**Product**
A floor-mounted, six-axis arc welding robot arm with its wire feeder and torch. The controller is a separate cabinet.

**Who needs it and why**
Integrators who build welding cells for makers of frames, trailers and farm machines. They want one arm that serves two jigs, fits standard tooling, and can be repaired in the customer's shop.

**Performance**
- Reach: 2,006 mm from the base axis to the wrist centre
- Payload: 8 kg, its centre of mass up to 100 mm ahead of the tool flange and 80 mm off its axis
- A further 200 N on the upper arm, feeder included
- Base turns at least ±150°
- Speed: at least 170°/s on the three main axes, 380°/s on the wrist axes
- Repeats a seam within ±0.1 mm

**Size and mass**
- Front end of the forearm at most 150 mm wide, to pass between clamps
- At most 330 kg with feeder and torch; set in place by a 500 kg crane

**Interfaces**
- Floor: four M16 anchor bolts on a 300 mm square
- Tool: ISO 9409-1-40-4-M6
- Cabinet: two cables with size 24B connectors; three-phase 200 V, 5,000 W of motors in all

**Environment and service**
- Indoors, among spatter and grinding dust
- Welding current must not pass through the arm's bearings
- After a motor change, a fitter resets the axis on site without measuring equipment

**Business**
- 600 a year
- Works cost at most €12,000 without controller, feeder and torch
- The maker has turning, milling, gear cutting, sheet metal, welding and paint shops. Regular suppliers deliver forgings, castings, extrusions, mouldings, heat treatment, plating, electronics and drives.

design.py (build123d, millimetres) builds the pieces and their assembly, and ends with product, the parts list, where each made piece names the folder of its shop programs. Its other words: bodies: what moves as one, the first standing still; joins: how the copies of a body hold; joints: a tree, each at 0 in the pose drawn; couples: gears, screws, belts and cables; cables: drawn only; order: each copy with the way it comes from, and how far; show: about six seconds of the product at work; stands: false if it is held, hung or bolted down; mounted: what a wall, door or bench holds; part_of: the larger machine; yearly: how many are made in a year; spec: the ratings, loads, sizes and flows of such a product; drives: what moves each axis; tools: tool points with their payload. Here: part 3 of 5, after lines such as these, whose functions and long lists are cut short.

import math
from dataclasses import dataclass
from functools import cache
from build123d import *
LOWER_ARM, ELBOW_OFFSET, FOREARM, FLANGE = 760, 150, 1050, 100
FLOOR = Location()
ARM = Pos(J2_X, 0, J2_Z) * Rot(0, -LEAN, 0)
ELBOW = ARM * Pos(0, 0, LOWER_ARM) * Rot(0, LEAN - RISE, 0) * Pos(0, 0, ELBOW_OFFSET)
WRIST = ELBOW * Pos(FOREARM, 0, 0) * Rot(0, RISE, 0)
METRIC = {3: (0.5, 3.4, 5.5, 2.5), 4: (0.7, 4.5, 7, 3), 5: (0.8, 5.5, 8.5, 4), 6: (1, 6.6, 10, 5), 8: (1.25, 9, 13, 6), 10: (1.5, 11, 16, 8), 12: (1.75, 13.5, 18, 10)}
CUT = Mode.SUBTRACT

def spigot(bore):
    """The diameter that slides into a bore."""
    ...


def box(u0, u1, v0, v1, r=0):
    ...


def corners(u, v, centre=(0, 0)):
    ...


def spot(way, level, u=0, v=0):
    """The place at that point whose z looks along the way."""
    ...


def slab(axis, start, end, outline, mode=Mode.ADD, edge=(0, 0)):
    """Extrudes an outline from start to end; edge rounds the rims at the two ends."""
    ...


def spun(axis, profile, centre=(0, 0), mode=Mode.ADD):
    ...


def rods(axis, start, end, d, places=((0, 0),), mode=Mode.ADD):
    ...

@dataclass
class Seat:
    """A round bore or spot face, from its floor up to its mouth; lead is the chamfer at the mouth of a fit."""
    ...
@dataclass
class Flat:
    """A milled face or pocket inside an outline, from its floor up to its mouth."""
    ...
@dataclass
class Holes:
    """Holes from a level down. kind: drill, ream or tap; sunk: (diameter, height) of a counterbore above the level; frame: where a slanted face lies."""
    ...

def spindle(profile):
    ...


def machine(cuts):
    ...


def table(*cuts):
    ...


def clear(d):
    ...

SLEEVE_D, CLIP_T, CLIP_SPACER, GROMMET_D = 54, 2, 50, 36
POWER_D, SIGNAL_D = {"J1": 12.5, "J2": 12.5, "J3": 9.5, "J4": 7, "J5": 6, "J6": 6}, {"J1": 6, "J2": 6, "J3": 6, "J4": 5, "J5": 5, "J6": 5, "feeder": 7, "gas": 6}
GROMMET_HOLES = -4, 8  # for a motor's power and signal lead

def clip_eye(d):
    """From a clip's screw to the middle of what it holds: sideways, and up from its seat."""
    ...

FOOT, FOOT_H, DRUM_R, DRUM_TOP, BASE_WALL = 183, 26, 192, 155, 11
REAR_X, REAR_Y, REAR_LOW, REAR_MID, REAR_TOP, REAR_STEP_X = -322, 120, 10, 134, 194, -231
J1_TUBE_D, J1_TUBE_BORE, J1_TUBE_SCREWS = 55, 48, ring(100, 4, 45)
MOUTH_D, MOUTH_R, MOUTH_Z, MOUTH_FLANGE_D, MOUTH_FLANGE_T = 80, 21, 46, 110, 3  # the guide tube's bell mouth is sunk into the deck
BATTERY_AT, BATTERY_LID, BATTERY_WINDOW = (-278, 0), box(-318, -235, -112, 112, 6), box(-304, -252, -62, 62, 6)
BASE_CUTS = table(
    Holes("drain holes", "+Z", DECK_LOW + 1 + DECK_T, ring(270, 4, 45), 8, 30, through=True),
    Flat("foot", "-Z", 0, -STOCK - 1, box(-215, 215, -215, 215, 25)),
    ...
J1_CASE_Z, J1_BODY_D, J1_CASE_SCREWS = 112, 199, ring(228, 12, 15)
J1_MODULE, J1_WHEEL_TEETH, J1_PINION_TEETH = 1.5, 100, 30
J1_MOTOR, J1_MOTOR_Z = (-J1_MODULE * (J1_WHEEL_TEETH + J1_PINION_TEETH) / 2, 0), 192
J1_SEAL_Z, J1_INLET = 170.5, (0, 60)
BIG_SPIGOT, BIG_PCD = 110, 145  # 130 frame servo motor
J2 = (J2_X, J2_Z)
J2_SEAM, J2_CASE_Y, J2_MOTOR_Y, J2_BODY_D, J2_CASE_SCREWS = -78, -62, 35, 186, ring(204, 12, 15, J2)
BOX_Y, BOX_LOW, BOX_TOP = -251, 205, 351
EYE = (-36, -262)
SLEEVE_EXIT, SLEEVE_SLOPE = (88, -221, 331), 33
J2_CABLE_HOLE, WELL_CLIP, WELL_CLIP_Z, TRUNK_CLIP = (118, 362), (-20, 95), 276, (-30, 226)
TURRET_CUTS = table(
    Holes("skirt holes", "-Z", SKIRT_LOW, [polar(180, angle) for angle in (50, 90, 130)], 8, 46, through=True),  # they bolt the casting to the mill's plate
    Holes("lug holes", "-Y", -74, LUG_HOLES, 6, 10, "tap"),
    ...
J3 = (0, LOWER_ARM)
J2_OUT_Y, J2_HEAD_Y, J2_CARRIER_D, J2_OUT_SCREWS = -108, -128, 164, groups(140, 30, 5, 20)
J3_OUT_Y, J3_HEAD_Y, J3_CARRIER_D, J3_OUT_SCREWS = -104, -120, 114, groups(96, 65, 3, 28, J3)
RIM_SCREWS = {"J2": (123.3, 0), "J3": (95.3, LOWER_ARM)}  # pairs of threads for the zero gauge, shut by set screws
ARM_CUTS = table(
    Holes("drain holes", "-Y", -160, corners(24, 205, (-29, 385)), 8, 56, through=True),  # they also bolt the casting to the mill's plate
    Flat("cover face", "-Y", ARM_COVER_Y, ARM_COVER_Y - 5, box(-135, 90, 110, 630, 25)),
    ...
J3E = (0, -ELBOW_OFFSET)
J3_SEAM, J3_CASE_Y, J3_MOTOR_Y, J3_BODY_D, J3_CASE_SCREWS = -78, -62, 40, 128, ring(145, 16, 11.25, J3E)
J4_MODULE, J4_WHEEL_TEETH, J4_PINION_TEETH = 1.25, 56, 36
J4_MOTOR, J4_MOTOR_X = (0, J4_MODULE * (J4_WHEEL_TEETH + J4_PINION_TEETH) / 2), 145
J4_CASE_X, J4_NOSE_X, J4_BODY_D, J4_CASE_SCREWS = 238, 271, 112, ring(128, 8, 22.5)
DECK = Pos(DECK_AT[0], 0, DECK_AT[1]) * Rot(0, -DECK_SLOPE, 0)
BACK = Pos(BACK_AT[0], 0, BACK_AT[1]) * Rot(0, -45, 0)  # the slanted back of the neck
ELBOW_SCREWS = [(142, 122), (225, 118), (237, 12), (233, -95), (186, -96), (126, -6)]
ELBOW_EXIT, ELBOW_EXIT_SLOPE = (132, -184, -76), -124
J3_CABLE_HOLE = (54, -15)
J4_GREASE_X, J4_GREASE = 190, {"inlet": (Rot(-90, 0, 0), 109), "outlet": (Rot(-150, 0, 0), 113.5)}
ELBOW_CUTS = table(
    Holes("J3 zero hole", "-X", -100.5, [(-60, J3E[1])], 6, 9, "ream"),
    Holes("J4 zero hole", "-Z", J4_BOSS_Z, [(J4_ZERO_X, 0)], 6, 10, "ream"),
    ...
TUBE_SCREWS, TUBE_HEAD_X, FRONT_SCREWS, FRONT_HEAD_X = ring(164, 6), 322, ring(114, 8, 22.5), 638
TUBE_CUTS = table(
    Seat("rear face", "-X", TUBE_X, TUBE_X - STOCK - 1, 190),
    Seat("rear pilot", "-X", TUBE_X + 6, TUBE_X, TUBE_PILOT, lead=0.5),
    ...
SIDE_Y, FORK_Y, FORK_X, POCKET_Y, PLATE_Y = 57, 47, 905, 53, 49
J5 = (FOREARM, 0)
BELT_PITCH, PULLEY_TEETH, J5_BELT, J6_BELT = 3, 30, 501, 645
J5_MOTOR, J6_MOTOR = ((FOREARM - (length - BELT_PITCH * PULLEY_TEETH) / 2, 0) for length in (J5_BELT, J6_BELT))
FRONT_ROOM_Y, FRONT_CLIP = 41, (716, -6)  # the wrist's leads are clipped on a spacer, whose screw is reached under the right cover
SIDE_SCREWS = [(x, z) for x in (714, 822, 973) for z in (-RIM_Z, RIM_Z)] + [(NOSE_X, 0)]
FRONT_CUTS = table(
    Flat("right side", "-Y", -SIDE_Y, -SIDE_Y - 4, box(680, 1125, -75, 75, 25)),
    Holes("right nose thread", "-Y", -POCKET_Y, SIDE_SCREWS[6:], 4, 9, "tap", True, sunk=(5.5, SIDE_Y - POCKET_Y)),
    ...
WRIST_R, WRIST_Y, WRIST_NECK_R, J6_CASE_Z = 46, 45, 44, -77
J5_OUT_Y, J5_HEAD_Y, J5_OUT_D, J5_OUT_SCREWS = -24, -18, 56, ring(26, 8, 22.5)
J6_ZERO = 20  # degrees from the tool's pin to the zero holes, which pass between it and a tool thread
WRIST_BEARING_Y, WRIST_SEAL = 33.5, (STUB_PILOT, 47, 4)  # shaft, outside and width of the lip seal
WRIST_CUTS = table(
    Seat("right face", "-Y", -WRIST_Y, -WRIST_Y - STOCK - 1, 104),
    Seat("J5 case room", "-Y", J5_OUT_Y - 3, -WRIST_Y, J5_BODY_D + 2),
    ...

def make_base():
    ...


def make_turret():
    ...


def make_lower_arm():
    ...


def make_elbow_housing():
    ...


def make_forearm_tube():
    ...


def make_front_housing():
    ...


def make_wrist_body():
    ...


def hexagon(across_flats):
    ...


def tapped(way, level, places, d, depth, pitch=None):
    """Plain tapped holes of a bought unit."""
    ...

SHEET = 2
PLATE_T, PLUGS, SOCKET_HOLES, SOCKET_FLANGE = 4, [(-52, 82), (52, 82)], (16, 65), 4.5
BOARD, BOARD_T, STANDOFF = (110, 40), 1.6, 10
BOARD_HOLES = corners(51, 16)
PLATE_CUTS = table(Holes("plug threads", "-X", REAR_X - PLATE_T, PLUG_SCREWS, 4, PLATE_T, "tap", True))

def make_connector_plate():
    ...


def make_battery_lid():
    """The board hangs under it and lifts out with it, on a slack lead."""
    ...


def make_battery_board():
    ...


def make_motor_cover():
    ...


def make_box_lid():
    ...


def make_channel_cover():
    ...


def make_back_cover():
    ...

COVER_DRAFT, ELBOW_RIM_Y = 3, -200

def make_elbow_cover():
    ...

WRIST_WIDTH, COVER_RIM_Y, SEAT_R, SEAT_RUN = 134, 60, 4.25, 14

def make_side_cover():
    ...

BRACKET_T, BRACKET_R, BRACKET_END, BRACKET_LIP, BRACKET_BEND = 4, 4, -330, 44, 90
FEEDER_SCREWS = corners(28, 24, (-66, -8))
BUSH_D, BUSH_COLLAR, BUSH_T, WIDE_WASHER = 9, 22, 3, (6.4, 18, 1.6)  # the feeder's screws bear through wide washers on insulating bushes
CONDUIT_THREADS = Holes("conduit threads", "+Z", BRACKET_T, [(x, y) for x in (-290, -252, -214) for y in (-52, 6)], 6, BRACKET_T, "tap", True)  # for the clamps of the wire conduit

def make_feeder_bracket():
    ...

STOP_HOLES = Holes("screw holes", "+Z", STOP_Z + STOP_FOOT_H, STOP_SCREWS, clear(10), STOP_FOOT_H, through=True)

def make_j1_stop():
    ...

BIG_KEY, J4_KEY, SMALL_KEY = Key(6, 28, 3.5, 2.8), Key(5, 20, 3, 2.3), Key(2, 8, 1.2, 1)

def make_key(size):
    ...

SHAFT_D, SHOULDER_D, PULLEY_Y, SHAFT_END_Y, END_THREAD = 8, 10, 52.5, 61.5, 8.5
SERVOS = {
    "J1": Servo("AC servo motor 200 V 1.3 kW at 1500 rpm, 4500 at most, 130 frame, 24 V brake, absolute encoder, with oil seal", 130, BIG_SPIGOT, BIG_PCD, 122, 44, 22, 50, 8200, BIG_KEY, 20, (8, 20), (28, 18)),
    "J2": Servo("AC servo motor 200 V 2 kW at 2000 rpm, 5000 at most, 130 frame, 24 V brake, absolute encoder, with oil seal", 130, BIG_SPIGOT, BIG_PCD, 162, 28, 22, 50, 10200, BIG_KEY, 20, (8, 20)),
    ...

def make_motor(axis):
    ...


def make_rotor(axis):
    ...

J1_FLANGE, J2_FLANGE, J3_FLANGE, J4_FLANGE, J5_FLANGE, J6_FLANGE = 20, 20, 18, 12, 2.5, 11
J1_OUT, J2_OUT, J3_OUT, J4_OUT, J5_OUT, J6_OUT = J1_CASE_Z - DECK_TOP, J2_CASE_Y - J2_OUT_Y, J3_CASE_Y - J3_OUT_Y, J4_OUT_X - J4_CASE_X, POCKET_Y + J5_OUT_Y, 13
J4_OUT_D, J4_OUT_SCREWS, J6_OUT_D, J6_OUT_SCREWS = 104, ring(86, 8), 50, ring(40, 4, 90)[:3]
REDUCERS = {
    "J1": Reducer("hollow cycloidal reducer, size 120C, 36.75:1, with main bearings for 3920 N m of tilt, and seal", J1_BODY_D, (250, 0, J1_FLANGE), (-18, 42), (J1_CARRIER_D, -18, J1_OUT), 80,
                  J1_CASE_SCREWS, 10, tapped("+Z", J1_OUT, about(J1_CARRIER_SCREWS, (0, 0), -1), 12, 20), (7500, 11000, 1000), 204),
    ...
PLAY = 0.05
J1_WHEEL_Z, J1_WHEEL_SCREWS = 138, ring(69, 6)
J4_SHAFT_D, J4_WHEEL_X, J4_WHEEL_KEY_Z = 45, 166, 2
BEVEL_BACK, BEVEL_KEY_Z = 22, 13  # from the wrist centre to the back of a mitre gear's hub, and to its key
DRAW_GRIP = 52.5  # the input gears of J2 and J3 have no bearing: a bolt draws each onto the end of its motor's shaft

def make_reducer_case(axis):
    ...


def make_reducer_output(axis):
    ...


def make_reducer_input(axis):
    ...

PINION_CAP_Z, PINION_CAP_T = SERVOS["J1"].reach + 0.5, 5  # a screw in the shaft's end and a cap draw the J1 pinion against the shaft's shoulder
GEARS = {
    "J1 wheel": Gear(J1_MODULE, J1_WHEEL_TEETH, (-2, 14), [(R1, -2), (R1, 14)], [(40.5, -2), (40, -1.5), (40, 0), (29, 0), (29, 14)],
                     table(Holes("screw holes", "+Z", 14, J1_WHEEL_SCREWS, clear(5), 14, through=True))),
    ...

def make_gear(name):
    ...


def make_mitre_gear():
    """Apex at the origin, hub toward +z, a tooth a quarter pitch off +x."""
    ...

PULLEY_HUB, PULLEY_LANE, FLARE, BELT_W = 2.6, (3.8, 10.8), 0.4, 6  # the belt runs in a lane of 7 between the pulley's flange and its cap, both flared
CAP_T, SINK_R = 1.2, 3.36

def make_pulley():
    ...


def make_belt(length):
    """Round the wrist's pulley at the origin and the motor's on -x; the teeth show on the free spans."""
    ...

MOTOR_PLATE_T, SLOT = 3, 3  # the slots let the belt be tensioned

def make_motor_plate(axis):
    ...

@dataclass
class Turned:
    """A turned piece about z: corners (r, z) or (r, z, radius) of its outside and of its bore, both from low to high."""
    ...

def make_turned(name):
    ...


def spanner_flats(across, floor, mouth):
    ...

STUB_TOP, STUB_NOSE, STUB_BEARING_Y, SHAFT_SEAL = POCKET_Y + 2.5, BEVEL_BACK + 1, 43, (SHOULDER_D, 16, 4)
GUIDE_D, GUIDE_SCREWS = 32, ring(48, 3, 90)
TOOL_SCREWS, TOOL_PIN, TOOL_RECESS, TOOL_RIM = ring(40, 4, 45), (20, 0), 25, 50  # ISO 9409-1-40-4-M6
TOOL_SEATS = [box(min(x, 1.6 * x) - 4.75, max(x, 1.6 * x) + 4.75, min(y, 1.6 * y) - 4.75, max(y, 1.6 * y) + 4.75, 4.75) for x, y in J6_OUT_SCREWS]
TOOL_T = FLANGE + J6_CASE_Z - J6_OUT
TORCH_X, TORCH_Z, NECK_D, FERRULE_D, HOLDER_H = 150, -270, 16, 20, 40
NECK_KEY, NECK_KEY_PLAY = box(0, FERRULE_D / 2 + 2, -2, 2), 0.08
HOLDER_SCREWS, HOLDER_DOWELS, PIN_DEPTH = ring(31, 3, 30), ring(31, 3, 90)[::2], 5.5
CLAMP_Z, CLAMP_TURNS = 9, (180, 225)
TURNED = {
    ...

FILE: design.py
    "Pinion cap": Turned([(14, 0), (14, PINION_CAP_T)], [(clear(8) / 2, 0), (clear(8) / 2, PINION_CAP_T - 1.12 * 8 + clear(8) / 2), (1.12 * 8, PINION_CAP_T)]),
    # Its shank ends short of the insulator, so that the collar bears on the bracket
    "Insulating bush": Turned([(BUSH_D / 2, 0.5 - BRACKET_T), (BUSH_D / 2, 0), (BUSH_COLLAR / 2, 0), (BUSH_COLLAR / 2, BUSH_T)], [(3.2, 0.5 - BRACKET_T), (3.2, BUSH_T)]),
    "Tool flange": Turned([(9.5, -2.5), (spigot(20) / 2, -2), (spigot(20) / 2, 0), (TOOL_RIM / 2 - 0.5, 0), (TOOL_RIM / 2, 0.5), (TOOL_RIM / 2, TOOL_T - 0.5), (TOOL_RIM / 2 - 0.5, TOOL_T)], [(0, -2.5), (0, TOOL_T - 5), (TOOL_RECESS / 2, TOOL_T - 5), (TOOL_RECESS / 2, TOOL_T - 0.5), (TOOL_RECESS / 2 + 0.5, TOOL_T)],
                          table(Holes("output holes", "+Z", 4, J6_OUT_SCREWS, clear(5), 4, through=True), *(Flat(f"screw seat {k + 1}", "+Z", 4, TOOL_T, seat) for k, seat in enumerate(TOOL_SEATS)),
                                Holes("tool threads", "+Z", TOOL_T, TOOL_SCREWS, 6, TOOL_T, "tap", True), Holes("pin hole", "+Z", TOOL_T, [TOOL_PIN], 6, TOOL_T, "ream", True),
                                Holes("J6 zero hole", "+X", TOOL_RIM / 2, [(0, TOOL_T / 2)], 4, 4, "ream", frame=Rot(0, 0, J6_ZERO)))),
    # Torch: z runs with the wire. The holder touches only the neck's dead outer tube; diffuser and tip are live, and lie inside insulator and nozzle
    "Neck holder": Turned([(20.5, 0), (21, 0.5), (21, HOLDER_H - 1), (20, HOLDER_H)], [(FERRULE_D / 2 + 0.02, 0), (FERRULE_D / 2 + 0.02, HOLDER_H - 0.5), (FERRULE_D / 2 + 0.5, HOLDER_H)],
                          table(Holes("screw holes", "+Z", HOLDER_H - 4.5, HOLDER_SCREWS, clear(4), HOLDER_H - 4.5, through=True, sunk=(7.5, 4.5)), Holes("dowels", "-Z", 0, HOLDER_DOWELS, 4, PIN_DEPTH, "ream"),
                                *(Holes(f"clamp screw {k + 1}", "+X", 21, [(0, CLAMP_Z)], 6, 12, "tap", True, frame=Rot(0, 0, angle)) for k, angle in enumerate(CLAMP_TURNS))),
                          box(0, NECK_KEY[1][0] + 0.2, NECK_KEY[0][1] - NECK_KEY_PLAY / 2, NECK_KEY[2][1] + NECK_KEY_PLAY / 2)),
    "Gas diffuser": Turned([(7.5, -9), (8, -8.5), (8, 9), (5.3, 9), (5.3, 12), (6, 12), (6, 25), (5.3, 25.7), (5.3, 43.5), (4.8, 44)], [(6, -9), (6, 4), (5.5, 4), (5.5, 6), (3, 6), (3, 44)],
                           table(*(Holes(f"gas holes {way}", way, 5.3, [(0, z)], 2.5, 10.6, through=True) for way, z in (("+X", 30), ("+Y", 32))), *spanner_flats(9, 37, 44))),
    "Gas nozzle": Turned([(10.5, 12), (10.5, 30), (11.3, 31), (11.3, 42), (10.5, 43), (9, 77.5), (8.5, 78)], [(9, 12), (9, 28), (8.5, 28), (8.5, 46), (7.5, 66), (7.5, 78)]),

    # Bought: the standard tip M6 x 40, bored for the wire along its whole length
    "Contact tip": Turned([(2.4, 36), (3, 36.6), (3, 42.5), (2.4, 42.5), (2.4, 44), (4, 44), (4, 67), (2.5, 76)], [(1.5, 36), (0.7, 38), (0.7, 76)], table(*spanner_flats(7, 61, 71))),
}

# ---- Torch mount, in the wrist's frame
ADAPTER_LOW, ADAPTER_X, TORCH_HALF = -132, 44, 15
ADAPTER_SCREWS, ADAPTER_DOWELS = [(-7, -119), (7, -125)], [(9, -116), (-9, -128)]
NOTCH_X, NOTCH_Y, NOTCH_Z = 94, 5, (-164, -196)  # the sensor's screws lie in notches of the bracket
SENSOR_SCREWS, SENSOR_DOWELS = [(y, z) for y in (-9, 9) for z in NOTCH_Z], [(0, z) for z in NOTCH_Z]
ADAPTER = [(ADAPTER_X, -TORCH_HALF, 2), (ADAPTER_X, TORCH_HALF, 2), (29, TORCH_HALF, 6), (17, 31, 18), (-31, 31, 30), (-31, -31, 30), (17, -31, 18), (29, -TORCH_HALF, 6)]
ADAPTER_CUTS = table(
    Seat("flange face", "+Z", -FLANGE, -FLANGE + 4, 110, inner=spigot(TOOL_RECESS)),
    Holes("screw holes", "+Z", -FLANGE, TOOL_SCREWS, clear(6), -FLANGE - ADAPTER_LOW, through=True),
    Holes("pin hole", "+Z", -FLANGE, [TOOL_PIN], 6, 9, "ream"),
    Holes("bracket threads", "+X", ADAPTER_X, ADAPTER_SCREWS, 6, 12, "tap"),
    Holes("bracket dowels", "+X", ADAPTER_X, ADAPTER_DOWELS, 4, PIN_DEPTH, "ream"),
)


def make_torch_adapter():
    with BuildPart() as adapter:
        slab("Z", ADAPTER_LOW, -FLANGE + 4, ADAPTER)
        machine(ADAPTER_CUTS)
    return adapter.part


CLAMP_X = 104
TORCH_BRACKET = [(ADAPTER_X, -112, 1), (CLAMP_X, -112, 7), (CLAMP_X, -212, 4), (80, -212, 5), (80, -148, 14), (66, ADAPTER_LOW, 14), (ADAPTER_X, ADAPTER_LOW, 1)]
TORCH_BRACKET_CUTS = table(
    Holes("adapter holes", "+X", ADAPTER_X + 30, ADAPTER_SCREWS, clear(6), 30, through=True, sunk=(11, CLAMP_X - ADAPTER_X - 30)),
    Holes("sensor dowels", "+X", CLAMP_X, SENSOR_DOWELS, 4, PIN_DEPTH, "ream"),
    Holes("sensor holes", "+X", CLAMP_X, SENSOR_SCREWS, clear(4), CLAMP_X - NOTCH_X, through=True),
    Holes("adapter dowels", "-X", ADAPTER_X, ADAPTER_DOWELS, 4, PIN_DEPTH, "ream"),
    *(Flat(f"notch {way} {k + 1}", way, side * NOTCH_Y, side * TORCH_HALF, box(72, NOTCH_X, z - 7, z + 7, 3.2)) for way, side in (("+Y", 1), ("-Y", -1)) for k, z in enumerate(NOTCH_Z)),
)


def make_torch_bracket():
    with BuildPart() as bracket:
        slab("Y", -TORCH_HALF, TORCH_HALF, TORCH_BRACKET)
        machine(TORCH_BRACKET_CUTS)
    return bracket.part


# ---- The swan neck, bought as one unit: a copper conductor for current, gas and liner, its insulation, and a dead steel tube with a keyed ferrule
NECK_STRAIGHT, NECK_BEND_R, NECK_ANGLE, NECK_END = 64, 80, 45, 76
CONDUCTOR_D, LINER_D, CONTACT_Z, FERRULE_Z, NECK_SEALS = 12, 6, -30, -4, (-27, -23)
NECK_START = Pos(TORCH_X, 0, TORCH_Z) * Rot(0, 180, 0)
NECK_TIP = Pos(NECK_BEND_R, 0, NECK_STRAIGHT) * Rot(0, NECK_ANGLE, 0) * Pos(-NECK_BEND_R, 0, NECK_END)
NECK_NOZZLE = NECK_TIP * Pos(0, 0, -6)


def neck_layer(bore, outside, start, end):
    """Starts along +z and bends toward +x."""
    knee = Vector(0, 0, NECK_STRAIGHT + NECK_BEND_R * math.tan(math.radians(NECK_ANGLE / 2)))
    with BuildPart() as layer:
        with BuildLine() as path:
            FilletPolyline((0, 0, start), knee, (NECK_NOZZLE * Pos(0, 0, end)).position, radius=NECK_BEND_R)
        with BuildSketch(Plane.XY.offset(start)):
            Circle(outside / 2)
            Circle(bore / 2, mode=CUT)
        sweep(path=path.line)
    return layer.part


def make_torch_neck():
    with BuildPart() as neck:
        add(neck_layer(NECK_D - 2, NECK_D, HOLDER_H, -12))
        r = FERRULE_D / 2
        spun("Z", [(NECK_D / 2 - 1, FERRULE_Z), (r - 0.5, FERRULE_Z), (r, FERRULE_Z + 0.5), (r, CLAMP_Z - 3.2), (r - 1, CLAMP_Z - 3.2), (r - 1, CLAMP_Z + 3.2), (r, CLAMP_Z + 3.2),
                   (r, HOLDER_H), (NECK_D / 2 - 1, HOLDER_H)])
        slab("Z", 16, HOLDER_H - 4, [(max(u, r - 1), v) for u, v, _ in NECK_KEY])
    return neck.part


def make_neck_insulation():
    with BuildPart() as insulation:
        add(neck_layer(CONDUCTOR_D, NECK_D - 2, FERRULE_Z - 5, -9.5))
    return insulation.part


def make_neck_conductor():
    """Its rear end plugs into the sensor's contact socket past two O-rings; the diffuser tightens on its front face."""
    with BuildPart() as conductor:
        add(neck_layer(LINER_D, CONDUCTOR_D, CONTACT_Z, 3))
        add(NECK_NOZZLE * spindle(box(LINER_D / 2, 5.3, 2, 6)))
        for z in NECK_SEALS:
            spun("Z", box(4.85, CONDUCTOR_D / 2, z - 1, z + 1), mode=CUT)
    return conductor.part


def make_nozzle_insulator():
    """Bought with its bush. Its skirt covers the diffuser and laps the neck's outer tube."""
    with BuildPart() as insulator:
        spun("Z", [(8.2, -13), (10, -13), (10, 11), (7.5, 11), (7.5, 28), (6, 28), (6, 9), (8.2, 9)])
    return insulator.part


def make_insulator_bush():
    with BuildPart() as bush:
        spun("Z", [(10, -10), (11.5, -10), (12, -9.5), (12, 11.5), (11.5, 12), (9, 12), (9, 25.5), (7.5, 25.5), (7.5, 11), (10, 11)])
    return bush.part


NECK_RING = (NECK_D - 1, 26, 6)  # bore, outside, width: it is stretched over the neck


def make_neck_ring():
    return make_ring(*NECK_RING)


# ---- Bought welding gear
SENSOR_THREADS = tapped("-X", CLAMP_X, SENSOR_SCREWS, 4, 12)
HOLDER_THREADS = Holes("threads", "+Z", 0, HOLDER_SCREWS, 4, 11.5, "tap", frame=NECK_START)
CONTACT_SOCKET = [(LINER_D / 2, CONTACT_Z - 12), (9, CONTACT_Z - 12), (9, FERRULE_Z - 6), (6.5, FERRULE_Z - 6), (6.02, FERRULE_Z - 7.5), (6.02, CONTACT_Z - 0.5), (LINER_D / 2, CONTACT_Z - 0.5)]
SENSOR_TOP, SENSOR_PLUG = -144, (TORCH_X - 22, -6)


def make_shock_sensor():
    with BuildPart() as sensor:
        spun("Z", [(3, -202), (30, -202), (30, SENSOR_TOP - 3), (3, SENSOR_TOP - 3)], (TORCH_X, 0))
        slab("Y", -13, 13, box(CLAMP_X, TORCH_X - 20, -202, -158, 2))
        for z in (-157, -194):  # screws of its cover
            add(Pos(TORCH_X, 0, z) * Rot(0, 0, -45) * spot("+X", 29) * spindle([(0, 0), (3.5, 0), (3.5, 3.2, 1.5), (1.3, 3.2), (1.3, 1.8), (0, 1.8)]))
        add(SENSOR_THREADS.tools() + Holes("dowels", "-X", CLAMP_X, SENSOR_DOWELS, 4, PIN_DEPTH, "ream").tools(), mode=CUT)
    return sensor.part


def make_sensor_cap():
    with BuildPart() as cap:
        spun("Z", [(3, SENSOR_TOP - 3), (30, SENSOR_TOP - 3), (30, SENSOR_TOP, 1), (3, SENSOR_TOP)], (TORCH_X, 0))
        rods("Z", SENSOR_TOP, SENSOR_TOP + 22, 8, [SENSOR_PLUG])
    return cap.part


def make_sensor_boot():
    with BuildPart() as boot:
        spun("Z", [(3, TORCH_Z), (29, TORCH_Z, 2), (34, -254, 4), (30, -240, 2), (30, -236), (35, -235, 2), (35, -202, 3), (3, -202)], (TORCH_X, 0))
        room = [(0, 0), (FERRULE_D / 2 + 0.05, 0), (FERRULE_D / 2 + 0.05, FERRULE_Z), (7.2, FERRULE_Z), (7.2, FERRULE_Z - 6), *CONTACT_SOCKET[2::-1], (0, CONTACT_Z - 12)]
        add([NECK_START * spindle(room), *HOLDER_THREADS.tools(), *Holes("dowels", "+Z", 0, HOLDER_DOWELS, 4, PIN_DEPTH, "ream", frame=NECK_START).tools()], mode=CUT)
    return boot.part


def make_sensor_socket():
    """The live end of the torch cable inside the sensor; its contact band is not drawn."""
    with BuildPart() as socket:
        spun("Z", CONTACT_SOCKET)
    return socket.part


CABLE_END_Z, CABLE_END_R, END_TIES = -62, 14, (-71, -113)


def make_cable_end():
    with BuildPart() as end:
        spun("Z", [(3, SENSOR_TOP), (CABLE_END_R, SENSOR_TOP), (CABLE_END_R, CABLE_END_Z, 2), (3, CABLE_END_Z)], (TORCH_X, 0))
        for z in END_TIES:
            spun("Z", box(CABLE_END_R - 0.8, CABLE_END_R, z - 1.9, z + 1.9), (TORCH_X, 0), CUT)
    return end.part


def make_end_tie():
    with BuildPart() as tie:
        spun("Z", box(CABLE_END_R - 0.8, CABLE_END_R + 0.5, -1.8, 1.8))
        slab("Z", -2.8, 2.8, box(CABLE_END_R + 0.1, CABLE_END_R + 5.5, -2.8, 2.8, 1))
    return tie.part


WIRE_LINE, BOOT_X = (-28, 100), (62, 225)  # the wire's way through the feeder, above the bracket
OUTLET_THREAD = tapped("+X", 34, [WIRE_LINE], 16, 14, 1.5)
INSULATOR, INSULATOR_TOP = box(-120, -4, -46, 30), BRACKET_T + 45  # keeps the welding current off the arm
INSULATOR_CUTS = table(Holes("screw holes", "+Z", INSULATOR_TOP, FEEDER_SCREWS, clear(6), INSULATOR_TOP - BRACKET_T, through=True))
FEEDER_THREADS = tapped("-Z", INSULATOR_TOP, FEEDER_SCREWS, 6, 19)


def make_feeder_insulator():
    with BuildPart() as insulator:
        slab("Z", BRACKET_T, INSULATOR_TOP, INSULATOR)
        machine(INSULATOR_CUTS)
    return insulator.part


def make_feeder():
    with BuildPart() as feeder:
        slab("Y", -56, 4, box(-146, 34, 54, 156, 9), edge=(4, 2))
        slab("Y", -58, -56, box(-136, 24, 64, 146, 6))  # lid over the rolls
        rods("Y", -60, -58, 36, [(x, z) for x in (-92, -20) for z in (84, 124)])
        for x in (-122, 22):  # knobs of the pressure rolls
            spun("Z", [(0, 150), (11, 150), (12, 180, 3), (0, 180)], (x, -36))
        rods("X", -170, -146, 20, [WIRE_LINE])
        slab("Y", 0, 70, box(-108, 30, 56, 140, 14), edge=(0, 6))  # gearbox and motor
        spun("X", [(0, 25), (32, 25), (32, 118, 6), (0, 118)], (38, 100))
        slab("Z", INSULATOR_TOP, 60, box(-104, -6, -44, 28, 6))
        add(OUTLET_THREAD.tools() + FEEDER_THREADS.tools(), mode=CUT)
    return feeder.part


def make_feeder_outlet():
    with BuildPart() as outlet:
        slab("X", 34, 48, [(WIRE_LINE[0] + u, WIRE_LINE[1] + v) for u, v in hexagon(32)])
        rods("X", 48, BOOT_X[0], 24, [WIRE_LINE])
        rods("X", 22, 34, 16, [WIRE_LINE])
    return outlet.part


def make_cable_boot():
    with BuildPart() as boot:
        spun("X", [(0, BOOT_X[0]), (18, BOOT_X[0], 3), (24, 85, 20), (23, 135, 30), (17, 165, 40), (17, BOOT_X[1], 3), (0, BOOT_X[1])], WIRE_LINE)
        for x, r in ((92, 22), (190, 15.5)):  # screws that join its two shells
            spun("Y", [(1.5, WIRE_LINE[0] - r + 1), (3, WIRE_LINE[0] - r + 1), (3, WIRE_LINE[0] - r + 3), (4, WIRE_LINE[0] - r + 3), (4, WIRE_LINE[0] - 30), (0, WIRE_LINE[0] - 30),
                       (0, WIRE_LINE[0] - r + 2.5), (1.5, WIRE_LINE[0] - r + 2.5)], (x, WIRE_LINE[1]), CUT)
        spun("Z", [(0, WIRE_LINE[1]), (6, WIRE_LINE[1]), (6, WIRE_LINE[1] + 31, 1.5), (0, WIRE_LINE[1] + 31)], (146, WIRE_LINE[0]))  # inching button
    return boot.part


# ---- Standard parts
@cache
def make_screw(d, length):
    """ISO 4762."""
    head, key = METRIC[d][2:]
    with BuildPart() as screw:
        spun("Z", [(0, -length), (0.42 * d, -length), (d / 2, 0.08 * d - length), (d / 2, 0), (head / 2, 0), (head / 2, 0.9 * d), (head / 2 - 0.1 * d, d), (0, d)])
        slab("Z", 0.45 * d, d, hexagon(key), CUT)
    return screw.part


@cache
def make_set_screw(d, length):
    """ISO 4026."""
    with BuildPart() as screw:
        spun("Z", [(0, -length), (0.35 * d, -length), (d / 2, 0.15 * d - length), (d / 2, 0), (0, 0)])
        slab("Z", -0.5 * d, 0, hexagon(d / 2), CUT)
    return screw.part


def make_sunk_screw(d, length):
    """ISO 10642."""
    with BuildPart() as screw:
        spun("Z", [(0, -length), (0.4 * d, -length), (d / 2, 0.1 * d - length), (d / 2, -0.62 * d), (1.12 * d, 0), (0, 0)])
        slab("Z", -0.44 * d, 0, hexagon(2 * d // 3), CUT)
    return screw.part


def make_anchor_bolt():
    # M16; the length that goes on into the foundation is left off
    with BuildPart() as bolt:
        slab("Z", 0, 10, hexagon(24))
        spun("Z", [(0, 0), (14, 0), (14, 8.8), (12, 10), (0, 10)], mode=Mode.INTERSECT)
        rods("Z", -FOOT_H - 3, 0, 16)
    return bolt.part


def make_ring(bore, outside, width):
    with BuildPart() as plain:
        spun("Z", box(bore / 2, outside / 2, 0, width))
    return plain.part


def make_race(bore, outside, width, outer):
    """The inner or the outer ring of a ball bearing, the outer with its balls and seals."""
    split = bore / 2 + 0.16 * (outside - bore)
    with BuildPart() as race:
        if outer:
            spun("Z", [(split + PLAY, 0.3), (outside / 2 - 1.1, 0.3), (outside / 2 - 1.1, 0), (outside / 2, 0), (outside / 2, width), (outside / 2 - 1.1, width), (outside / 2 - 1.1, width - 0.3), (split + PLAY, width - 0.3)])
        else:
            spun("Z", box(bore / 2, split, 0, width))
    return race.part


def make_o_ring(bore, cord):
    with BuildPart() as seal:
        Torus(bore / 2 + cord / 2, cord / 2)
    return seal.part


def make_lip_seal(shaft, outside, width):
    r, big, wall = shaft / 2, outside / 2, min(1.4, (outside - shaft) / 8)
    with BuildPart() as seal:
        spun("Z", [(big, 0), (big, width), (r + 0.5, width), (r + 0.5, 0.5 * width), (r - 0.15, 0.3 * width), (r + 0.5, 0.1 * width), (r + 0.5 + wall, 0.1 * width),
                   (r + 0.5 + wall, width - wall), (big - wall, width - wall), (big - wall, 0)])
    return seal.part


def make_grease_plug():
    """DIN 908, M10 x 1."""
    with BuildPart() as plug:
        spun("Z", [(0, -8), (5, -8), (5, 0), (7, 0), (7, 3, 0.6), (0, 3)])
        slab("Z", -2, 3, hexagon(5), CUT)
    return plug.part


def make_taper_plug():
    """DIN 906, M10 x 1."""
    with BuildPart() as plug:
        spun("Z", [(0, -8), (4.4, -8), (5, -7.4), (5, 0), (0, 0)])
        slab("Z", -4, 0, hexagon(5), CUT)
    return plug.part


def make_buffer():
    with BuildPart() as buffer:
        spun("Z", [(0, -12), (4, -12), (4, 0), (22, 0), (21, 15, 3), (0, 15)])
    return buffer.part


def make_lifting_eye():
    """DIN 580, M12."""
    with BuildPart() as eye:
        spun("Z", [(0, -20.5), (6, -20.5), (6, 0), (15, 0), (15, 5, 1), (8, 11), (0, 11)])
        with Locations(Location((0, 0, 27.5), (90, 0, 0))):
            Torus(21, 5.5)
    return eye.part


def make_socket(pins):
    """Bulkhead housing with a frame for six modules, size 24B; pins: (diameter, across, along) for each module."""
    with BuildPart() as socket:
        slab("Z", 0, SOCKET_FLANGE, box(-21.5, 21.5, -70, 70, 4))
        slab("Z", SOCKET_FLANGE, 28, box(-21.5, 21.5, -60, 60, 5))
        slab("Z", -22, 0, box(-17, 17, -52, 52, 3))
        slab("Z", 14, 28, box(-17.5, 17.5, -56, 56, 3), CUT)
        for k, (d, across, along) in enumerate(pins):
            rods("Z", 14, 24, d, [(27 * (i + 0.5) / across - 13.5, 14.7 * (k - 3 + (j + 0.5) / along)) for i in range(across) for j in range(along)])
        rods("X", -26, 26, 5, [(-42, 10), (42, 10)])
        rods("Z", 0, SOCKET_FLANGE, clear(4), corners(*SOCKET_HOLES), CUT)
    return socket.part


POWER_PINS, SIGNAL_PINS = [(4, 3, 1)] * 3 + [(1.6, 6, 2)] * 2, [(1, 6, 3)] * 3 + [(1.6, 6, 2), (6, 1, 1)]


def make_gland():
    with BuildPart() as gland:
        spun("Z", [(5, -8), (8, -8), (8, 0), (7.6, 0), (7.6, 5.5), (10.6, 5.5), (10.6, 25, 5), (5, 25)])
        slab("Z", 0, 3.5, hexagon(19))
        rods("Z", -8, 25, 10, mode=CUT)
    return gland.part


GAS_HOSE_D, GAS_HOSE_Z = SIGNAL_D["gas"], -2


def make_gas_fitting():
    """Bulkhead union: a push-in collet at the inner end takes the hose before the union is screwed home."""
    with BuildPart() as fitting:
        slab("Z", 0, 9, hexagon(17))
        spun("Z", [(0, -17), (5.5, -17), (5.5, -15.5), (4.2, -15.5), (4.2, -14), (6, -14), (6, -12), (7, -12), (7, 9), (7.5, 9), (7.5, 26, 1.5), (0, 26)])
        spun("Z", [(0, -17), (GAS_HOSE_D / 2, -17), (GAS_HOSE_D / 2, GAS_HOSE_Z), (2, GAS_HOSE_Z), (2, 26), (0, 26)], mode=CUT)
    return fitting.part


def make_clip(d):
    """DIN 3016, rubber lined; the screw's hole is on the z axis, the cable runs along y."""
    side, up = clip_eye(d)
    with BuildPart() as clip:
        rods("Y", -7.5, 7.5, d + 2 * CLIP_T, [(-side, up)])
        slab("Z", 0, CLIP_T, [(-side, -7.5), (8, -7.5, 5), (8, 7.5, 5), (-side, 7.5)])
        rods("Y", -7.5, 7.5, d, [(-side, up)], CUT)
        rods("Z", 0, CLIP_T, clear(6), mode=CUT)
    return clip.part


TORCH_CABLE_D, LEAD_D = 22, 8
LEAD_X = (TORCH_CABLE_D + LEAD_D) / 2


def make_tie():
    """Round the torch cable at the origin and the sensor's lead on +x."""
    lean = math.asin((TORCH_CABLE_D - LEAD_D) / 2 / LEAD_X)
    with BuildPart() as tie:
        for grow, mode in ((1.4, Mode.ADD), (0.1, CUT)):
            r = TORCH_CABLE_D / 2 + grow
            apex = r / math.sin(lean)
            slab("Z", -2.4, 2.4, [(apex, 0, LEAD_D / 2 + grow), *[(-r, side * (apex + r) * math.tan(lean), r) for side in (1, -1)]], mode)
        slab("Z", -3.5, 3.5, box(LEAD_X + LEAD_D / 2 + 0.5, LEAD_X + LEAD_D / 2 + 7, -3, 3, 1))
    return tie.part


def make_grommet(axis):
    """Drawn as it is sold, 2 mm over its cored hole, which squeezes it onto the motor's two leads."""
    with BuildPart() as grommet:
        spun("Z", [(0, -9), (GROMMET_D / 2 - 1, -9), (GROMMET_D / 2 + 1, -6), (GROMMET_D / 2 + 1, 0), (22, 0), (22, 3, 1.5), (0, 3)])
        for x, d in zip(GROMMET_HOLES, (POWER_D[axis], SIGNAL_D[axis])):
            rods("Z", -9, 3, d, [(x, 0)], CUT)
    return grommet.part


def make_earth_tag():
    with BuildPart() as tag:
        slab("Z", 0, 1, [(-6, 6, 6), (6, 6, 6), (6, -6, 4), (2, -12), (-2, -12), (-6, -6, 4)])
        rods("Y", -20, -10, 5, [(0, 2.8)])
        rods("Z", 0, 1, 6.4, mode=CUT)
    return tag.part


def make_dowel(d, length):
    """ISO 2338."""
    with BuildPart() as dowel:
        spun("Z", [(0, 0), (0.4 * d, 0), (d / 2, 0.1 * d), (d / 2, length - 0.1 * d), (0.4 * d, length), (0, length)])
    return dowel.part


def make_diamond_pin(d, length, shank):
    """A round shank to be pressed in, and a head that bears on two lands toward y; along x its hole may lie 0.08 off."""
    r, head, land = d / 2 + 0.01, spigot(d) / 2, d / 4
    with BuildPart() as pin:
        spun("Z", [(0, shank), (head, shank), (head, length - 0.1 * d), (0.4 * d, length), (0, length)])
        slab("Z", shank, length, [(0.4 * d, 0), (land / 2, head), (-land / 2, head), (-0.4 * d, 0), (-land / 2, -head), (land / 2, -head)], Mode.INTERSECT)
        spun("Z", [(0, 0), (0.4 * d, 0), (r, 0.1 * d), (r, shank), (0, shank)])
    return pin.part


# ---- Where things stand
def turn(angle):
    return Rot(0, 0, angle)


FEEDER = ELBOW * DECK
ROLL = ELBOW * spot("+X", 0)
CROSS = ELBOW * spot("+Y", 0, *J5)
CROSS_SHAFT = WRIST * spot("+Y", 0)
HOLDER = WRIST * NECK_START
NOZZLE = HOLDER * NECK_NOZZLE
BOARD_PLACE = spot("-Z", REAR_TOP + SHEET - STANDOFF, *BATTERY_AT) * turn(-90)
PLATES = {"J5": ELBOW * spot("-Y", -PLATE_Y, *J5_MOTOR), "J6": ELBOW * spot("+Y", PLATE_Y, *J6_MOTOR)}
MOTORS = {
    "J1": spot("-Z", J1_MOTOR_Z, *J1_MOTOR) * turn(180),
    "J2": spot("-Y", J2_MOTOR_Y, *J2) * turn(90),
    "J3": ELBOW * spot("-Y", J3_MOTOR_Y, *J3E) * turn(90),
    "J4": ELBOW * spot("+X", J4_MOTOR_X, *J4_MOTOR) * turn(90),
    "J5": PLATES["J5"] * turn(-90),
    "J6": PLATES["J6"] * turn(180),
}
SHAFTS = {**MOTORS, "J1": MOTORS["J1"] * turn(180 / J1_PINION_TEETH), "J4": MOTORS["J4"] * turn(180 / J4_PINION_TEETH)}
CASES = {
    "J1": spot("-Z", J1_CASE_Z),
    "J2": spot("-Y", J2_CASE_Y, *J2),
    "J3": ELBOW * spot("-Y", J3_CASE_Y, *J3E),
    "J4": ELBOW * spot("+X", J4_CASE_X),
    "J5": ELBOW * spot("+Y", -POCKET_Y, *J5),
    "J6": WRIST * spot("-Z", J6_CASE_Z),
}
OUTPUTS = {**CASES, "J2": ARM * spot("-Y", J2_CASE_Y), "J3": ARM * spot("-Y", J3_CASE_Y, *J3), "J5": WRIST * spot("+Y", -POCKET_Y)}
DRIVEN = {**CASES, "J2": CASES["J2"] * turn(90), "J3": CASES["J3"] * turn(90)}
J1_WHEEL, J4_WHEEL = Pos(0, 0, J1_WHEEL_Z), ELBOW * spot("+X", J4_WHEEL_X)
PULLEYS = [ELBOW * spot("-Y", -PULLEY_Y, *J5), SHAFTS["J5"] * Pos(0, 0, PULLEY_Y - PLATE_Y), CROSS_SHAFT * Pos(0, 0, PULLEY_Y), SHAFTS["J6"] * Pos(0, 0, PULLEY_Y - PLATE_Y)]
PULLEY_BODIES = ("J5 input", "J5 rotor", "cross shaft", "J6 rotor")
CAPS = [pulley * Pos(0, 0, PULLEY_LANE[1]) for pulley in PULLEYS]
BEVELS = [CROSS_SHAFT, WRIST * spot("-Z", 0)]
BIG_KEYS = [BIG_KEY.place(SHAFTS[axis], SERVOS[axis].shaft, SERVOS[axis].key_z) for axis in ("J1", "J2", "J3")]
J4_KEYS = [J4_KEY.place(SHAFTS["J4"], SERVOS["J4"].shaft, SERVOS["J4"].key_z), J4_KEY.place(J4_WHEEL, J4_SHAFT_D, J4_WHEEL_KEY_Z)]
SMALL_KEYS = [*(SMALL_KEY.place(pulley, SHAFT_D, 0.5) for pulley in PULLEYS), *(SMALL_KEY.place(bevel, SHAFT_D, BEVEL_KEY_Z) for bevel in BEVELS)]
WRIST_BEARING = CROSS * Pos(0, 0, WRIST_BEARING_Y)
SHAFT_BEARINGS = [CROSS * Pos(0, 0, STUB_NOSE), CROSS * Pos(0, 0, STUB_BEARING_Y)]


def on(frame, holes, above=0):
    return [frame * place for place in holes.spots(above)]


def relieved(pin, mate):
    """The place of a diamond pin, turned so that it is free toward the round pin or the pilot that it works with."""
    x, y, _ = (pin.inverse() * mate).position
    return pin * turn(math.degrees(math.atan2(y, x)))


GREASE_PLUGS = [*on(FLOOR, TURRET_CUTS["J1 grease inlet"]), *on(FLOOR, TURRET_CUTS["J2 grease inlet"]), *on(ARM, ARM_CUTS["J2 grease outlet"]), *on(ARM, ARM_CUTS["J3 grease outlet"]), *on(ELBOW, ELBOW_CUTS["J3 grease inlet"])]
TAPER_PLUGS = [*on(FLOOR, BASE_CUTS["J1 grease outlet"], -0.5), *(on(ELBOW, ELBOW_CUTS[f"J4 grease {name}"], -0.5)[0] for name in J4_GREASE),
               *(on(WRIST, WRIST_CUTS[f"grease {name}"], -0.5)[0] for name in ("inlet", "outlet"))]
DOWELS = [*on(ELBOW, TUBE_CUTS["rear dowel"], -8), *on(ELBOW, TUBE_CUTS["front dowel"], -8)]
DIAMOND_PINS = [relieved(on(ELBOW, ELBOW_CUTS["J3 case dowels"], -8)[0], CASES["J3"]), relieved(WRIST * spot("-Z", -FLANGE + 8, *TOOL_PIN), WRIST)]
WRIST_DOWELS = [relieved(pin, WRIST) for pin in on(WRIST, WRIST_CUTS["J5 dowels"], -7)]
PINION_CAP = SHAFTS["J1"] * Pos(0, 0, PINION_CAP_Z)
EYES = [Pos(*EYE, BOX_TOP) * turn(-15), *on(FLOOR, TURRET_CUTS["far eye threads"])]
# Each joint of the torch mount has one round dowel and one diamond pin
TORCH_PAIRS = [on(WRIST, ADAPTER_CUTS["bracket dowels"], -5), on(WRIST, TORCH_BRACKET_CUTS["sensor dowels"], -5), on(HOLDER, TURNED["Neck holder"].cuts["dowels"], -5)]
TORCH_DOWELS, TORCH_PINS = [dowel for dowel, _ in TORCH_PAIRS], [relieved(pin, dowel) for dowel, pin in TORCH_PAIRS]
J2_WASHERS, J3_WASHERS = ([ARM * spot("-Y", level, *p) for p in screws] for level, screws in ((J2_HEAD_Y, J2_OUT_SCREWS), (J3_HEAD_Y, J3_OUT_SCREWS)))
GAS_FITTING = on(ELBOW, ELBOW_CUTS["gas thread"])[0]
BUNDLE_CLIP = on(FLOOR, BASE_CUTS["clip thread"])[0] * turn(-90)
PAIR_CLIP = on(FLOOR, TURRET_CUTS["clip thread"])[0] * turn(90)
BOX_TRUNK_CLIP = on(FLOOR, TURRET_CUTS["trunk clip thread"])[0] * turn(-90)
SPACERS = [on(ELBOW, ELBOW_CUTS["clip thread"])[0] * turn(75), ELBOW * spot("-Y", FRONT_ROOM_Y, *FRONT_CLIP) * turn(-90)]
WRIST_CLIPS = [spacer * Pos(0, 0, CLIP_SPACER) for spacer in SPACERS]
GROMMETS = [spot("+Y", 70, *J2_CABLE_HOLE), ELBOW * spot("+Y", 95.6, *J3_CABLE_HOLE)]
EARTH_TAG = on(FLOOR, BASE_CUTS["earth thread"])[0] * turn(180)
BUSHES = on(FEEDER, FEEDER_THREADS, INSULATOR_TOP)
SLEEVE_CLIPS = [*on(ARM, ARM_CUTS["clip threads"]), on(FLOOR, TURRET_CUTS["sleeve clip thread"])[0] * turn(180 - SLEEVE_SLOPE),
                on(ELBOW, ELBOW_CUTS["sleeve clip thread"])[0] * turn(-ELBOW_EXIT_SLOPE)]
# The torch cable's arch is tied at these places: the frame, the point, and the way it runs there
ARCH = [(ELBOW, (412, -26, 301), (1, 0.02, -0.08)), (ELBOW, (488, -24, 291), (1, 0.03, -0.13)), (ELBOW, (672, -16, 270), (1, 0.04, -0.09)), (ELBOW, (730, -14, 265), (1, 0.04, -0.1)),
        (ELBOW, (995, -4, 214), (1, 0.03, -0.38)), (WRIST, (114, 0, 58), (0.6, 0, -0.8))]
TIES = [frame * Plane(place, x_dir=Vector(way).cross(Vector(0, -1, 0)), z_dir=way).location * turn(-35) for frame, place, way in ARCH]
BUFFERS = [*on(FLOOR, TURRET_CUTS["rear buffer thread"]), *on(FLOOR, TURRET_CUTS["front buffer thread"]), *on(ARM, ARM_CUTS["buffer thread"])]


@dataclass
class Screws:
    body: str
    d: int
    length: int
    places: list
    kind: str = "Screw"

    @property
    def piece(self):
        return f"{self.kind} M{self.d}x{self.length}"


def set_screw(body, d, length, frame, top, z):
    """Bears on the key whose top lies so far along the frame's x."""
    return Screws(body, d, length, [frame * spot("+X", top + length, 0, z)], "Set screw")


def through(frame, way, level, places):
    return [frame * spot(way, level, *p) for p in places]


SCREWS = {
    "connector plate": Screws("base", 5, 12, on(FLOOR, BASE_CUTS["plate threads"], PLATE_T)),
    "sockets": Screws("base", 4, 8, on(FLOOR, PLATE_CUTS["plug threads"], SOCKET_FLANGE)),
    "battery lid": Screws("base", 5, 12, on(FLOOR, BASE_CUTS["battery lid threads"], SHEET)),
    "J1 stop": Screws("base", 10, 45, on(FLOOR, STOP_HOLES)),
    "board": Screws("base", 3, 8, through(BOARD_PLACE, "+Z", BOARD_T, BOARD_HOLES)),
    "J1 output": Screws("base", 12, 35, on(FLOOR, BASE_CUTS["carrier holes"])),
    "J1 guide tube": Screws("base", 5, 10, on(FLOOR, BASE_CUTS["tube threads"], MOUTH_FLANGE_T)),
    "earth": Screws("base", 6, 12, [EARTH_TAG * Pos(0, 0, 1)]),
    "base clip": Screws("base", 6, 12, [BUNDLE_CLIP * Pos(0, 0, CLIP_T)]),
    "well clip": Screws("turret", 6, 12, [PAIR_CLIP * Pos(0, 0, CLIP_T)]),
    "box clips": Screws("turret", 6, 12, [clip * Pos(0, 0, CLIP_T) for clip in (BOX_TRUNK_CLIP, SLEEVE_CLIPS[2])]),
    "elbow clip": Screws("elbow", 6, 12, [SLEEVE_CLIPS[3] * Pos(0, 0, CLIP_T)]),
    "neck clip": Screws("elbow", 6, 65, [WRIST_CLIPS[0] * Pos(0, 0, CLIP_T)]),
    "front clip": Screws("forearm", 6, 65, [WRIST_CLIPS[1] * Pos(0, 0, CLIP_T)]),
    "arm clips": Screws("lower arm", 6, 12, [clip * Pos(0, 0, CLIP_T) for clip in SLEEVE_CLIPS[:2]]),
    "J1 wheel": Screws("J1 input", 5, 22, on(J1_WHEEL, GEARS["J1 wheel"].cuts["screw holes"])),
    "J1 case": Screws("turret", 10, 35, on(FLOOR, TURRET_CUTS["J1 case threads"], J1_FLANGE)),
    "J1 motor": Screws("turret", 8, 25, on(FLOOR, TURRET_CUTS["J1 motor threads"], SERVOS["J1"].flange)),
    "J2 case": Screws("turret", 10, 35, on(FLOOR, TURRET_CUTS["J2 case threads"], J2_FLANGE)),
    "J2 motor": Screws("turret", 8, 25, on(FLOOR, TURRET_CUTS["J2 motor threads"], SERVOS["J2"].flange)),
    "motor cover": Screws("turret", 5, 12, on(FLOOR, TURRET_CUTS["low cover threads"], SHEET) + on(FLOOR, TURRET_CUTS["high cover threads"], SHEET)),

    "lid": Screws("turret", 5, 12, on(FLOOR, TURRET_CUTS["lid threads"], SHEET)),
    "lid bolts": Screws("turret", 8, 16, on(FLOOR, TURRET_CUTS["lid bolt threads"], SHEET)),
    "J2 output": Screws("lower arm", 12, 40, [washer * Pos(0, 0, 2.5) for washer in J2_WASHERS]),
    "J3 output": Screws("lower arm", 10, 35, [washer * Pos(0, 0, 2) for washer in J3_WASHERS]),
    "channel cover": Screws("lower arm", 5, 12, on(ARM, ARM_CUTS["cover threads"], SHEET)),
    **{f"{axis} gauge": Screws("lower arm", 6, 5, on(ARM, ARM_CUTS[f"{axis} gauge threads"], -0.3), "Set screw") for axis in RIM_SCREWS},
    **{f"{axis} input": Screws(f"{axis} rotor", 8, 70, on(SHAFTS[axis], SERVOS[axis].end_thread(), DRAW_GRIP)) for axis in ("J2", "J3")},
    **{f"nose {k}": Screws("elbow", 6, 6, on(ELBOW, ELBOW_CUTS[f"nose thread {k}"], -0.5), "Set screw") for k in (1, 2)},
    "J3 case": Screws("elbow", 6, 35, on(ELBOW, ELBOW_CUTS["J3 case threads"], J3_FLANGE)),
    "J3 motor": Screws("elbow", 8, 25, on(ELBOW, ELBOW_CUTS["J3 motor threads"], SERVOS["J3"].flange)),
    "J4 case": Screws("elbow", 6, 25, on(ELBOW, ELBOW_CUTS["J4 case threads"], J4_FLANGE)),
    "J4 motor": Screws("elbow", 4, 16, on(ELBOW, ELBOW_CUTS["J4 motor threads"], SERVOS["J4"].flange)),
    "elbow cover": Screws("elbow", 5, 16, through(ELBOW, "-Y", ELBOW_RIM_Y, ELBOW_SCREWS)),
    "back cover": Screws("elbow", 5, 12, on(ELBOW, ELBOW_CUTS["back threads"], SHEET)),
    "feeder bracket": Screws("elbow", 6, 16, on(ELBOW, ELBOW_CUTS["bracket threads"], BRACKET_T)),
    "conduit": Screws("elbow", 6, 12, on(FEEDER, CONDUIT_THREADS)),
    "feeder": Screws("elbow", 6, 70, [bush * Pos(0, 0, BUSH_T + WIDE_WASHER[2]) for bush in BUSHES]),
    "J4 output": Screws("forearm", 6, 25, on(ROLL, TURNED["Roll flange"].cuts["output holes"])),
    "J4 guide tube": Screws("forearm", 4, 10, on(ROLL, TURNED["J4 guide tube"].cuts["screw holes"])),
    "tube": Screws("forearm", 6, 45, on(ELBOW, TUBE_CUTS["flange holes"])),
    "front housing": Screws("forearm", 6, 30, through(ELBOW, "+X", FRONT_HEAD_X, FRONT_SCREWS)),
    "J5 case": Screws("forearm", 3, 8, on(ELBOW, FRONT_CUTS["J5 case threads"], J5_FLANGE)),
    "stub": Screws("forearm", 3, 8, on(CROSS, TURNED["Bearing stub"].cuts["screw holes"])),
    "J5 motor": Screws("forearm", 4, 10, through(MOTORS["J5"], "+Z", MOTOR_PLATE_T, SERVOS["J5"].holes())),
    "J6 motor": Screws("forearm", 3, 10, through(MOTORS["J6"], "+Z", MOTOR_PLATE_T, SERVOS["J6"].holes())),
    "J5 plate": Screws("forearm", 4, 10, on(ELBOW, FRONT_CUTS["J5 plate threads"], MOTOR_PLATE_T)),
    "J6 plate": Screws("forearm", 4, 10, on(ELBOW, FRONT_CUTS["J6 plate threads"], MOTOR_PLATE_T)),
    "right cover": Screws("forearm", 4, 12, through(ELBOW, "-Y", -COVER_RIM_Y, SIDE_SCREWS)),
    "left cover": Screws("forearm", 4, 12, through(ELBOW, "+Y", COVER_RIM_Y, SIDE_SCREWS)),
    "J5 output": Screws("wrist", 4, 12, through(WRIST, "+Y", J5_HEAD_Y, J5_OUT_SCREWS)),
    "J6 case": Screws("wrist", 4, 20, on(WRIST, WRIST_CUTS["J6 case threads"], J6_FLANGE)),
    "J6 output": Screws("flange", 5, 10, on(CASES["J6"], REDUCERS["J6"].threads, 4)),
    "adapter": Screws("flange", 6, 40, through(WRIST, "-Z", ADAPTER_LOW, TOOL_SCREWS)),
    "torch bracket": Screws("flange", 6, 40, on(WRIST, TORCH_BRACKET_CUTS["adapter holes"])),
    "sensor": Screws("flange", 4, 20, through(WRIST, "-X", NOTCH_X, SENSOR_SCREWS)),
    "holder": Screws("flange", 4, 45, on(HOLDER, TURNED["Neck holder"].cuts["screw holes"])),
    **{f"neck {k + 1}": set_screw("flange", 6, 12, HOLDER * turn(angle), FERRULE_D / 2 - 1, CLAMP_Z) for k, angle in enumerate(CLAMP_TURNS)},
    "J1 pinion": Screws("J1 rotor", 8, 20, [PINION_CAP * Pos(0, 0, PINION_CAP_T)], "Countersunk screw"),
    "J4 pinion": set_screw("J4 rotor", 4, 4, SHAFTS["J4"], J4_KEY.top(SERVOS["J4"].shaft), 14),
    "J4 wheel": set_screw("J4 input", 6, 6, J4_WHEEL, J4_KEY.top(J4_SHAFT_D), 18),
    **{f"pulley {k + 1}": Screws(body, 3, 10, [CAPS[k] * Pos(0, 0, CAP_T)], "Countersunk screw") for k, body in enumerate(PULLEY_BODIES)},
    **{f"mitre gear {k + 1}": set_screw(body, 4, 4, BEVELS[k], SMALL_KEY.top(SHAFT_D), 17.5) for k, body in enumerate(("cross shaft", "J6 input"))},
}


def places(piece):
    return [place for screws in SCREWS.values() if screws.piece == piece for place in screws.places]


def copies(piece, where):
    return [place * piece for place in where]


def numbered(piece, count, first=1):
    return [f"{piece}-{first + k}" for k in range(count)]


def named(job):
    """The copies of the screws that do this job."""
    before = list(SCREWS.values())[:list(SCREWS).index(job)]
    return numbered(SCREWS[job].piece, len(SCREWS[job].places), 1 + sum(len(s.places) for s in before if s.piece == SCREWS[job].piece))


if __name__ == "__main__":
    assembly = Compound(children=[
        FLOOR * make_base(),  # Base-1
        FLOOR * make_connector_plate(),  # Connector plate-1
        FLOOR * make_battery_lid(),  # Battery lid-1
        FLOOR * make_j1_stop(),  # J1 stop-1
        BOARD_PLACE * make_battery_board(),  # Battery board-1
        FLOOR * make_turned("J1 guide tube"),  # J1 guide tube-1
        FLOOR * make_turret(),  # Turret-1
        FLOOR * make_motor_cover(),  # Motor cover-1
        FLOOR * make_box_lid(),  # Box lid-1
        ARM * make_lower_arm(),  # Lower arm-1
        ARM * make_channel_cover(),  # Channel cover-1
        ELBOW * make_elbow_housing(),  # Elbow housing-1
        ELBOW * make_elbow_cover(),  # Elbow cover-1
        ELBOW * BACK * make_back_cover(),  # Back cover-1
        FEEDER * make_feeder_bracket(),  # Feeder bracket-1
        FEEDER * make_feeder_insulator(),  # Feeder insulator-1
        ROLL * make_turned("Roll flange"),  # Roll flange-1
        ROLL * make_turned("J4 guide tube"),  # J4 guide tube-1
        ELBOW * make_forearm_tube(),  # Forearm tube-1
        ELBOW * make_front_housing(),  # Front housing-1
        *copies(make_side_cover(), [ELBOW, ELBOW * Rot(180, 0, 0)]),  # Side cover
        PLATES["J5"] * make_motor_plate("J5"),  # J5 motor plate-1
        PLATES["J6"] * make_motor_plate("J6"),  # J6 motor plate-1
        CROSS * make_turned("Bearing stub"),  # Bearing stub-1
        WRIST * make_wrist_body(),  # Wrist body-1
        CASES["J6"] * Pos(0, 0, J6_OUT) * make_turned("Tool flange"),  # Tool flange-1
        J1_WHEEL * make_gear("J1 wheel"),  # J1 wheel-1
        SHAFTS["J1"] * make_gear("J1 pinion"),  # J1 pinion-1
        PINION_CAP * make_turned("Pinion cap"),  # Pinion cap-1
        J4_WHEEL * make_gear("J4 wheel"),  # J4 wheel-1
        SHAFTS["J4"] * make_gear("J4 pinion"),  # J4 pinion-1
        *copies(make_pulley(), PULLEYS),  # Pulley
        *copies(make_turned("Pulley cap"), CAPS),  # Pulley cap
        CROSS_SHAFT * make_turned("Cross shaft"),  # Cross shaft-1
        CROSS_SHAFT * make_turned("Gear spacer"),  # Gear spacer-1
        CROSS_SHAFT * make_turned("Pulley spacer"),  # Pulley spacer-1
        WRIST * make_torch_adapter(),  # Torch adapter-1
        WRIST * make_torch_bracket(),  # Torch bracket-1
        HOLDER * make_turned("Neck holder"),  # Neck holder-1
        HOLDER * make_torch_neck(),  # Torch neck-1
        HOLDER * make_neck_insulation(),  # Neck insulation-1
        HOLDER * make_neck_conductor(),  # Neck conductor-1
        *copies(make_o_ring(9.5, 1.5), [HOLDER * Pos(0, 0, z) for z in NECK_SEALS]),  # Neck O ring
        *copies(make_neck_ring(), [HOLDER * Pos(0, 0, HOLDER_H + 2), NOZZLE * Pos(0, 0, -19)]),  # Neck ring
        NOZZLE * make_turned("Gas diffuser"),  # Gas diffuser-1
        NOZZLE * make_nozzle_insulator(),  # Nozzle insulator-1
        NOZZLE * make_insulator_bush(),  # Insulator bush-1
        NOZZLE * make_turned("Gas nozzle"),  # Gas nozzle-1
        NOZZLE * make_turned("Contact tip"),  # Contact tip-1
        MOTORS["J1"] * make_motor("J1"),  # J1 motor-1
        SHAFTS["J1"] * make_rotor("J1"),  # J1 rotor-1
        CASES["J1"] * make_reducer_case("J1"),  # J1 reducer case-1
        OUTPUTS["J1"] * make_reducer_output("J1"),  # J1 reducer output-1
        DRIVEN["J1"] * make_reducer_input("J1"),  # J1 reducer input-1
        MOTORS["J2"] * make_motor("J2"),  # J2 motor-1
        SHAFTS["J2"] * make_rotor("J2"),  # J2 rotor-1
        CASES["J2"] * make_reducer_case("J2"),  # J2 reducer case-1
        OUTPUTS["J2"] * make_reducer_output("J2"),  # J2 reducer output-1
        DRIVEN["J2"] * make_reducer_input("J2"),  # J2 reducer input-1
        MOTORS["J3"] * make_motor("J3"),  # J3 motor-1
        SHAFTS["J3"] * make_rotor("J3"),  # J3 rotor-1
        CASES["J3"] * make_reducer_case("J3"),  # J3 reducer case-1
        OUTPUTS["J3"] * make_reducer_output("J3"),  # J3 reducer output-1
        DRIVEN["J3"] * make_reducer_input("J3"),  # J3 reducer input-1
        MOTORS["J4"] * make_motor("J4"),  # J4 motor-1
        SHAFTS["J4"] * make_rotor("J4"),  # J4 rotor-1
        CASES["J4"] * make_reducer_case("J4"),  # J4 reducer case-1
        OUTPUTS["J4"] * make_reducer_output("J4"),  # J4 reducer output-1
        DRIVEN["J4"] * make_reducer_input("J4"),  # J4 reducer input-1
        MOTORS["J5"] * make_motor("J5"),  # J5 motor-1
        SHAFTS["J5"] * make_rotor("J5"),  # J5 rotor-1
        CASES["J5"] * make_reducer_case("J5"),  # J5 reducer case-1
        OUTPUTS["J5"] * make_reducer_output("J5"),  # J5 reducer output-1
        DRIVEN["J5"] * make_reducer_input("J5"),  # J5 reducer input-1
        MOTORS["J6"] * make_motor("J6"),  # J6 motor-1
        SHAFTS["J6"] * make_rotor("J6"),  # J6 rotor-1
        CASES["J6"] * make_reducer_case("J6"),  # J6 reducer case-1
        OUTPUTS["J6"] * make_reducer_output("J6"),  # J6 reducer output-1
        DRIVEN["J6"] * make_reducer_input("J6"),  # J6 reducer input-1
        *copies(make_key(BIG_KEY), BIG_KEYS),  # Key
        *copies(make_key(J4_KEY), J4_KEYS),  # J4 key
        *copies(make_key(SMALL_KEY), SMALL_KEYS),  # Wrist key
        *copies(make_mitre_gear(), BEVELS),  # Mitre gear
        PULLEYS[0] * make_belt(J5_BELT),  # J5 belt-1
        ELBOW * spot("+Y", PULLEY_Y, *J5) * make_belt(J6_BELT),  # J6 belt-1
        WRIST_BEARING * make_race(25, 37, 7, False),  # Wrist bearing inner-1
        WRIST_BEARING * make_race(25, 37, 7, True),  # Wrist bearing outer-1
        *copies(make_race(8, 16, 5, False), SHAFT_BEARINGS),  # Shaft bearing inner
        *copies(make_race(8, 16, 5, True), SHAFT_BEARINGS),  # Shaft bearing outer
        Pos(0, 0, J1_SEAL_Z) * make_lip_seal(J1_TUBE_D, 70, 8),  # J1 seal-1
        ELBOW * spot("-X", J4_MOTOR_X + 7) * make_lip_seal(GUIDE_D, 42, 7),  # J4 seal-1
        CROSS_SHAFT * Pos(0, 0, WRIST_Y - WRIST_SEAL[2]) * make_lip_seal(*WRIST_SEAL),  # Wrist seal-1
        SHAFT_BEARINGS[1] * Pos(0, 0, 5.2) * make_lip_seal(*SHAFT_SEAL),  # Shaft seal-1
        *copies(make_o_ring(BIG_SPIGOT, 2), [MOTORS[axis] * Pos(0, 0, 0.75) for axis in ("J1", "J2", "J3")]),  # Motor O ring
